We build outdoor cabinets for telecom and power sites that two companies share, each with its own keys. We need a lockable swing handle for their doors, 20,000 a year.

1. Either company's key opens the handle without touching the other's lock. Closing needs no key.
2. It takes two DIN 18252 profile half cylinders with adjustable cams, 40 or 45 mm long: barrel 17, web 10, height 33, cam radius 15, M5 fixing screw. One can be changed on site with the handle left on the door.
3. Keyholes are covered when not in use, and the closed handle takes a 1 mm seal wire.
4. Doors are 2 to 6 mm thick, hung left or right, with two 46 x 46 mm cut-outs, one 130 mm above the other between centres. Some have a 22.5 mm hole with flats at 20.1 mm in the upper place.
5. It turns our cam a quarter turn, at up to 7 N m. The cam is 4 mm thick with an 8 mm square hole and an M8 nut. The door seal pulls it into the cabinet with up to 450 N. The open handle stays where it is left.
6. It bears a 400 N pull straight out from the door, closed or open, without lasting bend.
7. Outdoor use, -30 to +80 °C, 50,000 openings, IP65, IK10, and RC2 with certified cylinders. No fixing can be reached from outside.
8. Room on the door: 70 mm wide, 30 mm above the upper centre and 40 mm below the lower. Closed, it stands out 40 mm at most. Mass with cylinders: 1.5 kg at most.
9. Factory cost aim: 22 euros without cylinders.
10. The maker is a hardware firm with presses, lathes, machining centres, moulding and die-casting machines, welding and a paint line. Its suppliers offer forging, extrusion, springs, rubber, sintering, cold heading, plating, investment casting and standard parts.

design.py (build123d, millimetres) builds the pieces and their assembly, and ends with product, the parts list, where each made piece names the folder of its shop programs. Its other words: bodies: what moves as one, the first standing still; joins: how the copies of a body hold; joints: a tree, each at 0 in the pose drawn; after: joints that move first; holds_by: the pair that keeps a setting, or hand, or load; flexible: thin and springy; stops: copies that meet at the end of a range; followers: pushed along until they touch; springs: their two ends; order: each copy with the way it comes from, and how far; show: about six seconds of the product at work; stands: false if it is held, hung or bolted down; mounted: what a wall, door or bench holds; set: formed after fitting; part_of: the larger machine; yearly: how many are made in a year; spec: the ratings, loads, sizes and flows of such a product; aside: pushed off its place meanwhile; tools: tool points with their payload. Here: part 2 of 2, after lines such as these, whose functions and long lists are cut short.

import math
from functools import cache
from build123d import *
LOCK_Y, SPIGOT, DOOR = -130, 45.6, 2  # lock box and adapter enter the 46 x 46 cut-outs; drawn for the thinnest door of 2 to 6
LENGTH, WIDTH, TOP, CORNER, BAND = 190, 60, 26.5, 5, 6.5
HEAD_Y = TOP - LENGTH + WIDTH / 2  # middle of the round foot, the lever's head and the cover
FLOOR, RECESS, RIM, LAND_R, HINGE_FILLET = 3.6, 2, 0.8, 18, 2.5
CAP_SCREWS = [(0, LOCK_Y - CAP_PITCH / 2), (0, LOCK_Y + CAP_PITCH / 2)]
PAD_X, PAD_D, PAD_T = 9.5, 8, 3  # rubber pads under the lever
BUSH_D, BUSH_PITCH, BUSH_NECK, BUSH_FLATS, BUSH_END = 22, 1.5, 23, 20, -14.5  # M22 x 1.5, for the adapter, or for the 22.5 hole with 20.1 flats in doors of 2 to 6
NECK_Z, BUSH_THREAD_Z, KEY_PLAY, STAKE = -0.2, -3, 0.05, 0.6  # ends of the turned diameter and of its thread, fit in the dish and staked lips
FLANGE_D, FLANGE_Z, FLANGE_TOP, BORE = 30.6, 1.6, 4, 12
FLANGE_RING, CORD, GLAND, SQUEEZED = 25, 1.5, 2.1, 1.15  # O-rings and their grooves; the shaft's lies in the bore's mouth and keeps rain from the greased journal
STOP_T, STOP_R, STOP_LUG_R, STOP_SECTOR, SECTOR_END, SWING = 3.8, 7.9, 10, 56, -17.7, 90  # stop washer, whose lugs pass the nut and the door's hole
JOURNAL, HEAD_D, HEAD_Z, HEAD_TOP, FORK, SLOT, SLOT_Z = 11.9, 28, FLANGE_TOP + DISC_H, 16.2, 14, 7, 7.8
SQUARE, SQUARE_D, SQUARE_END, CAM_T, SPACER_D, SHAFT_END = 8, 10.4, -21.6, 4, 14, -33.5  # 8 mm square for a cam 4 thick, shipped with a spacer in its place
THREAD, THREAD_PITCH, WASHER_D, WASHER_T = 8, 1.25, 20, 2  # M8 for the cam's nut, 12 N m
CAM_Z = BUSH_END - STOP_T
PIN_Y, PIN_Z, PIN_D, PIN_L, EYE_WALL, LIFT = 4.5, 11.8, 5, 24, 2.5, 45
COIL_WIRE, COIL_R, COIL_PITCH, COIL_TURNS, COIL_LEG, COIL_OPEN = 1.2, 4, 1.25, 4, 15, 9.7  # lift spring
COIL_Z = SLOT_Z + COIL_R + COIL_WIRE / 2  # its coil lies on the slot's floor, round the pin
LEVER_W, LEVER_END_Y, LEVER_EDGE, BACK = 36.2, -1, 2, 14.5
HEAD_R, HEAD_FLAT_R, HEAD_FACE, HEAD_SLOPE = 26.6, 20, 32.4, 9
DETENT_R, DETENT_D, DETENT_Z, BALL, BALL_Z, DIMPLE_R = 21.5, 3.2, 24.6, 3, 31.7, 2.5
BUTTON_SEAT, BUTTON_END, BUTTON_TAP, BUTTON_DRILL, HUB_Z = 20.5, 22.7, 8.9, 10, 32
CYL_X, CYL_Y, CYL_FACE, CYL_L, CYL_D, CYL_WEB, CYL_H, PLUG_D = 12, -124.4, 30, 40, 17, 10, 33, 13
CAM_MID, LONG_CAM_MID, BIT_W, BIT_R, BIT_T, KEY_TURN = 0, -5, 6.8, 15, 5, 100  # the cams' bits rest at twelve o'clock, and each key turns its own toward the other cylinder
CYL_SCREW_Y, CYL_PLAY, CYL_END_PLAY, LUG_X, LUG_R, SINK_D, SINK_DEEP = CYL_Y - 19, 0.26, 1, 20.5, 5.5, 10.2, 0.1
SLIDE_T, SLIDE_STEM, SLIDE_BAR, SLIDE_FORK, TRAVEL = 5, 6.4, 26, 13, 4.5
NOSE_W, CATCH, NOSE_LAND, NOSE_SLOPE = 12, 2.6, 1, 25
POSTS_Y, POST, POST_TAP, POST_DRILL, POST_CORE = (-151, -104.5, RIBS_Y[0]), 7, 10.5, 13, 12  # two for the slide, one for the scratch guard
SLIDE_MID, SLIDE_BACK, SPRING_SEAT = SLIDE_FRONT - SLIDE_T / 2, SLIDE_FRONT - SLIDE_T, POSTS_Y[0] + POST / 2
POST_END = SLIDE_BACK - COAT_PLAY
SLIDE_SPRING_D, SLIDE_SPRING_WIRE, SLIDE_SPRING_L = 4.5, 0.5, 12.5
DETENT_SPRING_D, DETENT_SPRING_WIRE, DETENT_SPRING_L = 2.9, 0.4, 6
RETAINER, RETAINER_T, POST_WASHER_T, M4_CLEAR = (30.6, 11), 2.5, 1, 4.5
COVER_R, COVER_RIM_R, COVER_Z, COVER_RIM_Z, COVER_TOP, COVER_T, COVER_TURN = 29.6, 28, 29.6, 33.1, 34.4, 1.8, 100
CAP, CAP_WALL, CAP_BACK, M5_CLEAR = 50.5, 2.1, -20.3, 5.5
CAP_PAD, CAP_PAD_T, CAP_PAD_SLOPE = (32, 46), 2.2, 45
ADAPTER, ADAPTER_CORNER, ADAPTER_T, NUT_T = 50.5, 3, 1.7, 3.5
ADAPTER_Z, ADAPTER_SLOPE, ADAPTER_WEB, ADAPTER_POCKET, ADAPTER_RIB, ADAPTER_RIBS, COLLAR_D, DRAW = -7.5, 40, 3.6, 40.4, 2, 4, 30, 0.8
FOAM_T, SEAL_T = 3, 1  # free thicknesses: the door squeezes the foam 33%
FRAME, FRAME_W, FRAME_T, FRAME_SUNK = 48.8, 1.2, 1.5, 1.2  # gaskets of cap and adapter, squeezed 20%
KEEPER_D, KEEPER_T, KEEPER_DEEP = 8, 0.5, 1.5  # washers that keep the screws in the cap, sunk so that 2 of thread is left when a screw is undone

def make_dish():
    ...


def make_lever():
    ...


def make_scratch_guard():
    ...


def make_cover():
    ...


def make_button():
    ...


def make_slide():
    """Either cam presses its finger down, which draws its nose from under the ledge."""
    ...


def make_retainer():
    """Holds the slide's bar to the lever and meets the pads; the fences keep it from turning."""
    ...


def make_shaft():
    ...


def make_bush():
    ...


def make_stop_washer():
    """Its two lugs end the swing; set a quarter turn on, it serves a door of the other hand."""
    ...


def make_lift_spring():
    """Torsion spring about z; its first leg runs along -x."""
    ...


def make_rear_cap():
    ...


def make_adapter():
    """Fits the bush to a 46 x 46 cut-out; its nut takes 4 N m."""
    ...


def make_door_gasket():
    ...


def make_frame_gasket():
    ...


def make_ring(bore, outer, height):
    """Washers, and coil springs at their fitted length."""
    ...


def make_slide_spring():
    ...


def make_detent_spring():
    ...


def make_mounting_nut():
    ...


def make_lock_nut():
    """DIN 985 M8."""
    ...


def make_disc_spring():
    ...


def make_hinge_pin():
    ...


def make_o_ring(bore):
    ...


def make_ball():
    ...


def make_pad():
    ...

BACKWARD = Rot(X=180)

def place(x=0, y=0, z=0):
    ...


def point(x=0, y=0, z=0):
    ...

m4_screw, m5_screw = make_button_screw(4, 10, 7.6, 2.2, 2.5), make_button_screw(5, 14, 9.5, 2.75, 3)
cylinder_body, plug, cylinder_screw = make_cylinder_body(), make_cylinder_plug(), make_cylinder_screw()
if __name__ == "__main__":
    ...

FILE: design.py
    frame_gasket, pad, post_washer = make_frame_gasket(), make_pad(), make_ring(4.3, 12, POST_WASHER_T)
    sealing_washer, keeper = make_ring(5.7, 10, SEAL_T), make_ring(5, KEEPER_D, KEEPER_T)
    assembly = Compound(children=[
        place() * make_dish(),  # Dish-1
        place(z=RECESS - FOAM_T) * make_door_gasket(),  # Door gasket-1
        *[place(x, POSTS_Y[1] + 0.5, FLOOR) * BACKWARD * pad for x in (-PAD_X, PAD_X)],  # Scratch pad
        place() * make_bush(),  # Bush-1

        place(z=FLANGE_Z + SQUEEZED - CORD / 2) * make_o_ring(FLANGE_RING),  # Bush O-ring-1
        # On doors over 2.5 the fitter sticks foam on the adapter's face to make up the difference
        place() * make_adapter(),  # Adapter-1
        place(z=-DOOR - FRAME_SUNK) * frame_gasket,  # Adapter gasket-1
        place(z=ADAPTER_Z) * BACKWARD * make_mounting_nut(),  # Mounting nut-1
        place(y=LOCK_Y) * make_rear_cap(),  # Rear cap-1
        place(0, LOCK_Y, -DOOR - FRAME_SUNK) * frame_gasket,  # Cap gasket-1
        # The cap's screws take 1.5 N m; doors over 3.5 take M5 x 16
        *[place(x, y, CAP_BACK - CAP_PAD_T) * BACKWARD * sealing_washer for x, y in CAP_SCREWS],  # Sealing washer
        *[place(x, y, CAP_BACK - CAP_PAD_T - SEAL_T) * BACKWARD * m5_screw for x, y in CAP_SCREWS],  # Cap screw
        *[place(x, y, CAP_BACK + CAP_WALL - KEEPER_DEEP) * keeper for x, y in CAP_SCREWS],  # Retaining washer
        place(z=FLANGE_TOP) * make_disc_spring(),  # Disc spring-1
        place() * make_shaft(),  # Shaft-1
        place(z=FLANGE_TOP - GLAND + CORD / 2) * make_o_ring(BORE),  # Shaft O-ring-1
        place(z=CAM_Z) * make_stop_washer(),  # Stop washer-1
        place(z=CAM_Z - CAM_T) * make_ring(10.5, SPACER_D, CAM_T),  # Cam spacer-1
        place(z=CAM_Z - CAM_T) * BACKWARD * make_ring(THREAD + 0.4, WASHER_D, WASHER_T),  # Cam washer-1
        place(z=CAM_Z - CAM_T - WASHER_T) * BACKWARD * Rot(Z=30) * make_lock_nut(),  # Lock nut-1
        place() * make_lever(),  # Lever-1
        place(PIN_L / 2, PIN_Y, PIN_Z) * Rot(Y=-90) * make_hinge_pin(),  # Hinge pin-1
        place(0, PIN_Y, COIL_Z) * Rot(Y=90) * Rot(Z=90) * make_lift_spring(),  # Lift spring-1
        place() * make_slide(),  # Slide-1
        place(0, SPRING_SEAT, SLIDE_MID) * Rot(X=-90) * make_slide_spring(),  # Slide spring-1
        place() * make_scratch_guard(),  # Scratch guard-1
        place(0, POSTS_Y[1], POST_END - RETAINER_T) * make_retainer(),  # Retainer-1
        *[place(0, y, POST_END - POST_WASHER_T) * post_washer for y in POSTS_Y[::2]],  # Post washer
        *[place(0, y, POST_END - t) * BACKWARD * m4_screw for y, t in zip(POSTS_Y, (POST_WASHER_T, RETAINER_T, POST_WASHER_T))],  # Retainer screw
        # The cylinders are drawn in the middle of their seats; their screws draw them 0.4 over, against the lugs
        *[place(x, CYL_Y) * cylinder_body for x in (-CYL_X, CYL_X)],  # Cylinder
        place(-CYL_X, CYL_Y) * plug,  # Left plug-1
        place(CYL_X, CYL_Y) * plug,  # Right plug-1
        *[place(s * (LUG_X - SINK_DEEP), CYL_SCREW_Y, CAM_MID) * Rot(Y=s * 90) * cylinder_screw for s in (-1, 1)],  # Cylinder screw
        place(y=HEAD_Y) * make_cover(),  # Cover-1
        place(y=HEAD_Y) * make_button(),  # Button-1
        place(0, HEAD_Y, BUTTON_SEAT) * BACKWARD * m4_screw,  # Button screw-1
        place(0, HEAD_Y + DETENT_R, DETENT_Z) * make_detent_spring(),  # Detent spring-1
        place(0, HEAD_Y + DETENT_R, BALL_Z) * make_ball(),  # Detent ball-1
    ])

ZINC = {"material": "zinc", "finish": "#4a4a4c paint"}  # alloy ZL0410, powder coated
SPRING = {"material": "stainless steel 304", "finish": "stainless steel"}

CYLINDER = {"bought": "profile half cylinder 30/10, DIN 18252, adjustable cam", "material": "brass", "finish": "nickel"}
OUT, IN, RIGHT, LEFT, DOWN = [-1, 0, 0], [1, 0, 0], [0, -1, 0], [0, 1, 0], [0, 0, -1]


def thread(male, d, pitch, start, end):
    return [{"male": male, "d": d, "pitch": pitch, "from": start, "to": end}]


def put(copy, way, travel=40):
    return {"put": copy if isinstance(copy, list) else [copy], "from": way, "travel": travel}


product = {
    "name": "Double cylinder swing handle for outdoor cabinets",
    "yearly": 20000,
    "pieces": {
        "Dish": {"folder": "dish", **ZINC},
        "Lever": {"folder": "lever", **ZINC},
        "Rear cap": {"folder": "rear_cap", **ZINC},
        "Button": {"folder": "button", **ZINC},
        "Slide": {"folder": "slide", "material": "zinc", "finish": "zinc"},
        "Bush": {"folder": "bush", "material": "zinc", "finish": "zinc", "set": True, "threads": thread(True, BUSH_D, BUSH_PITCH, [0, 0, BUSH_END], [0, 0, BUSH_THREAD_Z])},
        "Cover": {"folder": "cover", "material": "PA6-GF30", "finish": "#4a4a4c plastic"},
        "Adapter": {"folder": "adapter", "material": "PA6-GF30", "finish": "#3c3c3e plastic"},
        "Scratch guard": {"folder": "scratch_guard", "material": "PA6", "finish": "#3c3c3e plastic"},
        "Shaft": {"folder": "shaft", "material": "stainless steel 304", "finish": "stainless steel"},
        "Retainer": {"folder": "retainer", "material": "stainless steel 304", "finish": "stainless steel"},
        "Stop washer": {"folder": "stop_washer", "material": "sintered steel", "finish": "blackened steel"},
        "Door gasket": {"folder": "door_gasket", "material": "foam", "finish": "black rubber"},  # closed-cell EPDM
        "Cap gasket": {"folder": "cap_gasket", "material": "rubber EPDM", "finish": "black rubber"},
        "Adapter gasket": {"folder": "cap_gasket", "material": "rubber EPDM", "finish": "black rubber"},
        "Lift spring": {"folder": "lift_spring", "material": "stainless spring steel 301", "finish": "stainless steel", "flexible": True},
        "Slide spring": {"folder": "slide_spring", **SPRING},
        "Detent spring": {"folder": "detent_spring", **SPRING},
        "Cylinder": {**CYLINDER, "grams": 80, "threads": thread(False, 5, 0.8, [-CYL_WEB / 2, CYL_SCREW_Y - CYL_Y, CAM_MID], [CYL_WEB / 2, CYL_SCREW_Y - CYL_Y, CAM_MID])},
        "Left plug": {**CYLINDER, "grams": 45},
        "Right plug": {**CYLINDER, "grams": 45},
        "Cylinder screw": {"bought": "countersunk screw DIN 965 M5x12, A2, thread lock", "material": "stainless steel 304", "finish": "stainless steel", "grams": 2, "threads": thread(True, 5, 0.8, [0, 0, -2.5], [0, 0, -12])},
        "Retainer screw": {"bought": "ISO7380 M4x10, thread lock", "material": "stainless steel 304"},
        "Button screw": {"bought": "ISO7380 M4x10, thread lock", "material": "stainless steel 304"},
        "Cap screw": {"bought": "ISO7380 M5x14, thread lock", "material": "stainless steel 304"},
        "Sealing washer": {"bought": "bonded seal M5, 5.7 x 10 x 1, nitrile lip", "material": "stainless steel 304", "finish": "stainless steel", "grams": 0.4},
        "Retaining washer": {"bought": "nylon retaining washer for captive screws M5, 8 x 0.5", "material": "PA6", "finish": "white plastic", "grams": 0.02},  # its bore grips the thread, and is drawn at 5
        "Mounting nut": {"bought": "thin panel nut M22x1.5, hexagon 27, 3.5 thick, brass, thread lock", "material": "brass", "finish": "nickel", "grams": 7, "threads": thread(False, BUSH_D, BUSH_PITCH, [0, 0, 0], [0, 0, NUT_T])},
        "Lock nut": {"bought": "nylon-insert lock nut DIN 985 M8, zinc plated", "material": "steel", "finish": "zinc steel", "grams": 5, "threads": thread(False, THREAD, THREAD_PITCH, [0, 0, 0], [0, 0, 8])},  # the last 2 are its nylon ring
        "Cam washer": {"bought": "washer 8.4 x 20 x 2, zinc plated", "material": "steel", "finish": "zinc steel", "grams": 4},
        "Cam spacer": {"bought": "spacer ring 10.5 x 14 x 4, steel, blackened", "material": "steel", "finish": "blackened steel", "grams": 2},
        "Post washer": {"bought": "large washer ISO7093 M4, 12 x 1, A2", "material": "stainless steel 304", "finish": "stainless steel", "grams": 0.8},
        "Hinge pin": {"bought": "ISO2338 5x24", "material": "stainless steel 304"},
        "Disc spring": {"bought": "disc spring DIN 2093 C, 25 x 12.2 x 0.7, 600 N, stainless, greased", "material": "stainless spring steel 301", "finish": "stainless steel", "grams": 2, "flexible": True},
        "Shaft O-ring": {"bought": "ORING 12x1.5", "material": "rubber NBR"},
        "Bush O-ring": {"bought": "ORING 25x1.5", "material": "rubber NBR"},
        "Detent ball": {"bought": "BALL 3", "material": "stainless steel 420"},
        "Scratch pad": {"bought": "FOOT 8x3"},
    },
    "bodies": {
        "dish": ["Dish-1"],
        "shaft": ["Shaft-1", "Hinge pin-1", "Stop washer-1", "Cam spacer-1", "Cam washer-1", "Lock nut-1", "Lift spring-1"],
        "lever": ["Lever-1", "Scratch guard-1", "Retainer-1", "Post washer-1", "Post washer-2", "Retainer screw-1", "Retainer screw-2", "Retainer screw-3", "Slide spring-1",
                  "Cylinder-1", "Cylinder-2", "Cylinder screw-1", "Cylinder screw-2", "Button-1", "Button screw-1", "Detent spring-1"],
        "slide": ["Slide-1"], "left plug": ["Left plug-1"], "right plug": ["Right plug-1"], "cover": ["Cover-1"], "ball": ["Detent ball-1"],
    },
    "joins": [["Hinge pin-1", "Shaft-1", "press"], ["Bush-1", "Dish-1", "stake"], ["Door gasket-1", "Dish-1", "glue"], ["Cap gasket-1", "Rear cap-1", "glue"], ["Adapter gasket-1", "Adapter-1", "glue"],
              ["Scratch pad-1", "Dish-1", "glue"], ["Scratch pad-2", "Dish-1", "glue"]],
    "joints": [
        {"name": "swing", "type": "hinge", "on": "dish", "moves": "shaft", "at": point(), "axis": OUT, "range": [0, SWING], "after": {"lift": LIFT}, "holds_by": ["Disc spring-1", "Shaft-1"]},
        # Either key frees the lift, not only the left one; the spring lifts the first 7 degrees and the hand the rest
        {"name": "lift", "type": "hinge", "on": "shaft", "moves": "lever", "at": point(0, PIN_Y, PIN_Z), "axis": LEFT, "range": [0, LIFT], "after": {"left key": KEY_TURN}, "holds_by": ["Slide-1", "Dish-1"]},
        {"name": "cover", "type": "hinge", "on": "lever", "moves": "cover", "at": point(0, HEAD_Y, HEAD_FACE), "axis": OUT, "range": [-COVER_TURN, COVER_TURN], "holds_by": ["Detent ball-1", "Cover-1"]},
        {"name": "detent", "type": "slide", "on": "lever", "moves": "ball", "at": point(0, HEAD_Y + DETENT_R, BALL_Z), "axis": IN, "range": [0, 1]},
        # A key also turns idly the other way, about 15 degrees until its cam meets the dish, and further with the lever lifted
        {"name": "left key", "type": "hinge", "on": "lever", "moves": "left plug", "at": point(-CYL_X, CYL_Y, CYL_FACE), "axis": IN, "range": [0, KEY_TURN], "after": {"cover": -COVER_TURN}, "holds_by": ["Left plug-1", "Cylinder-1"]},
        {"name": "right key", "type": "hinge", "on": "lever", "moves": "right plug", "at": point(CYL_X, CYL_Y, CYL_FACE), "axis": OUT, "range": [0, KEY_TURN], "after": {"cover": COVER_TURN}, "holds_by": ["Right plug-1", "Cylinder-2"]},
        {"name": "latch", "type": "slide", "on": "lever", "moves": "slide", "at": point(0, CYL_Y, SLIDE_MID), "axis": DOWN, "range": [0, TRAVEL]},
    ],
    "stops": [
        {"joint": "swing", "at": 0, "between": ["Stop washer-1", "Bush-1"]}, {"joint": "swing", "at": SWING, "between": ["Stop washer-1", "Bush-1"]},
        {"joint": "lift", "at": 0, "between": ["Retainer-1", "Scratch pad-1"]}, {"joint": "lift", "at": LIFT, "between": ["Lever-1", "Shaft-1"]},
        {"joint": "cover", "at": -COVER_TURN, "between": ["Cover-1", "Lever-1"]}, {"joint": "cover", "at": COVER_TURN, "between": ["Cover-1", "Lever-1"]},
        {"joint": "left key", "at": KEY_TURN, "between": ["Left plug-1", "Slide-1"]}, {"joint": "right key", "at": KEY_TURN, "between": ["Right plug-1", "Slide-1"]},
        {"joint": "latch", "at": 0, "between": ["Slide-1", "Lever-1"]}, {"joint": "latch", "at": TRAVEL, "between": ["Slide-1", "Lever-1"]},
    ],
    "followers": [{"joint": "latch", "between": ["Slide-1", "Left plug-1", "Right plug-1"], "toward": -1}, {"joint": "detent", "between": ["Detent ball-1", "Cover-1"], "toward": -1}],
    "springs": [
        {"copy": "Slide spring-1", "from": ["lever", point(0, SPRING_SEAT, SLIDE_MID)], "to": ["slide", point(0, SPRING_SEAT + SLIDE_SPRING_L, SLIDE_MID)]},
        {"copy": "Detent spring-1", "from": ["lever", point(0, HEAD_Y + DETENT_R, DETENT_Z)], "to": ["ball", point(0, HEAD_Y + DETENT_R, DETENT_Z + DETENT_SPRING_L)]},
        {"copy": "Lift spring-1", "from": ["shaft", point(-SLOT / 2, PIN_Y - COIL_LEG, COIL_Z - COIL_R)], "to": ["lever", point(SLOT / 2, PIN_Y - COIL_LEG, COIL_Z + COIL_R + COIL_LEG * math.sin(math.radians(COIL_OPEN)))]},
    ],
    # As shipped, without door and cam: on site the door goes under adapter and cap, and the cam in the spacer's place
    "order": [
        {"group": "shaft", "steps": [{"put": ["Shaft-1"]}, put("Lift spring-1", OUT)]},
        {"group": "bush", "steps": [{"put": ["Bush-1"]}, put("Bush O-ring-1", IN), put("Shaft O-ring-1", OUT)]},
        {"group": "adapter", "steps": [{"put": ["Adapter-1"]}, put("Adapter gasket-1", OUT)]},
        {"group": "dish", "steps": [{"put": ["Dish-1"]}, put("@bush", OUT, 50), put(["Scratch pad-1", "Scratch pad-2"], OUT), put("Door gasket-1", IN), put("@adapter", IN), put("Mounting nut-1", IN)]},
        {"group": "cap", "steps": [{"put": ["Rear cap-1"]}, put("Cap gasket-1", OUT), put(["Sealing washer-1", "Sealing washer-2"], IN), put(["Cap screw-1", "Cap screw-2"], IN), put(["Retaining washer-1", "Retaining washer-2"], OUT)]},
        {"put": ["Lever-1"]}, put("Detent spring-1", OUT), put("Detent ball-1", OUT), put("Cover-1", OUT), put("Button-1", OUT), put("Button screw-1", IN),
        put("Slide spring-1", IN), put("Slide-1", IN), put("Scratch guard-1", IN), put(["Post washer-1", "Retainer-1", "Post washer-2"], IN), put(["Retainer screw-1", "Retainer screw-2", "Retainer screw-3"], IN),
        put(["Cylinder-1", "Left plug-1"], IN), put("Cylinder screw-1", LEFT), put(["Cylinder-2", "Right plug-1"], IN), put("Cylinder screw-2", RIGHT),
        put("@shaft", IN), put("Hinge pin-1", RIGHT), put("Disc spring-1", IN),
        {**put("@dish", IN, 70), "aside": {"Slide-1": [0, 0, -CATCH - 1]}},
        put("Stop washer-1", IN), put("Cam spacer-1", IN), put("Cam washer-1", IN), put("Lock nut-1", IN),
        put("@cap", IN),  # its two screws are driven home as it goes on
    ],
    "show": [
        {"move": {"cover": -COVER_TURN}, "seconds": 0.9}, {"move": {"left key": KEY_TURN}, "seconds": 0.5}, {"move": {"lift": LIFT}, "seconds": 0.8}, {"move": {"swing": SWING}, "seconds": 1},
        {"move": {"swing": 0}, "seconds": 0.9}, {"move": {"lift": 0}, "seconds": 0.7}, {"move": {"left key": 0}, "seconds": 0.4}, {"move": {"cover": 0}, "seconds": 0.8},
    ],
    "stands": False,
    "mounted": ["Dish-1"],
    "part_of": "cabinet door",
    "spec": {
        "size": [68, WIDTH, LENGTH], "grams": 1330, "ip": 65, "use": "outdoor", "celsius": [-30, 80],
        "mates": [["Bush-1", "M22x1.5"], ["Shaft-1", "M8"]],
        "swap": {"pull": OUT, "grip": "Dish-1", "tools": True, "undo": ["Lock nut-1", "Mounting nut-1", "Cap screw-1", "Cap screw-2"]},
        "work": [{"drive": "left key", "by": "finger", "out": "latch", "travel": 4}, {"drive": "right key", "by": "finger", "out": "latch", "travel": 4}],
        "loads": [{"joint": "swing", "newton_metres": 7}, {"on": "Lever-1", "newtons": 400, "way": OUT, "at": point(0, HEAD_Y, BACK)}],
    },
}
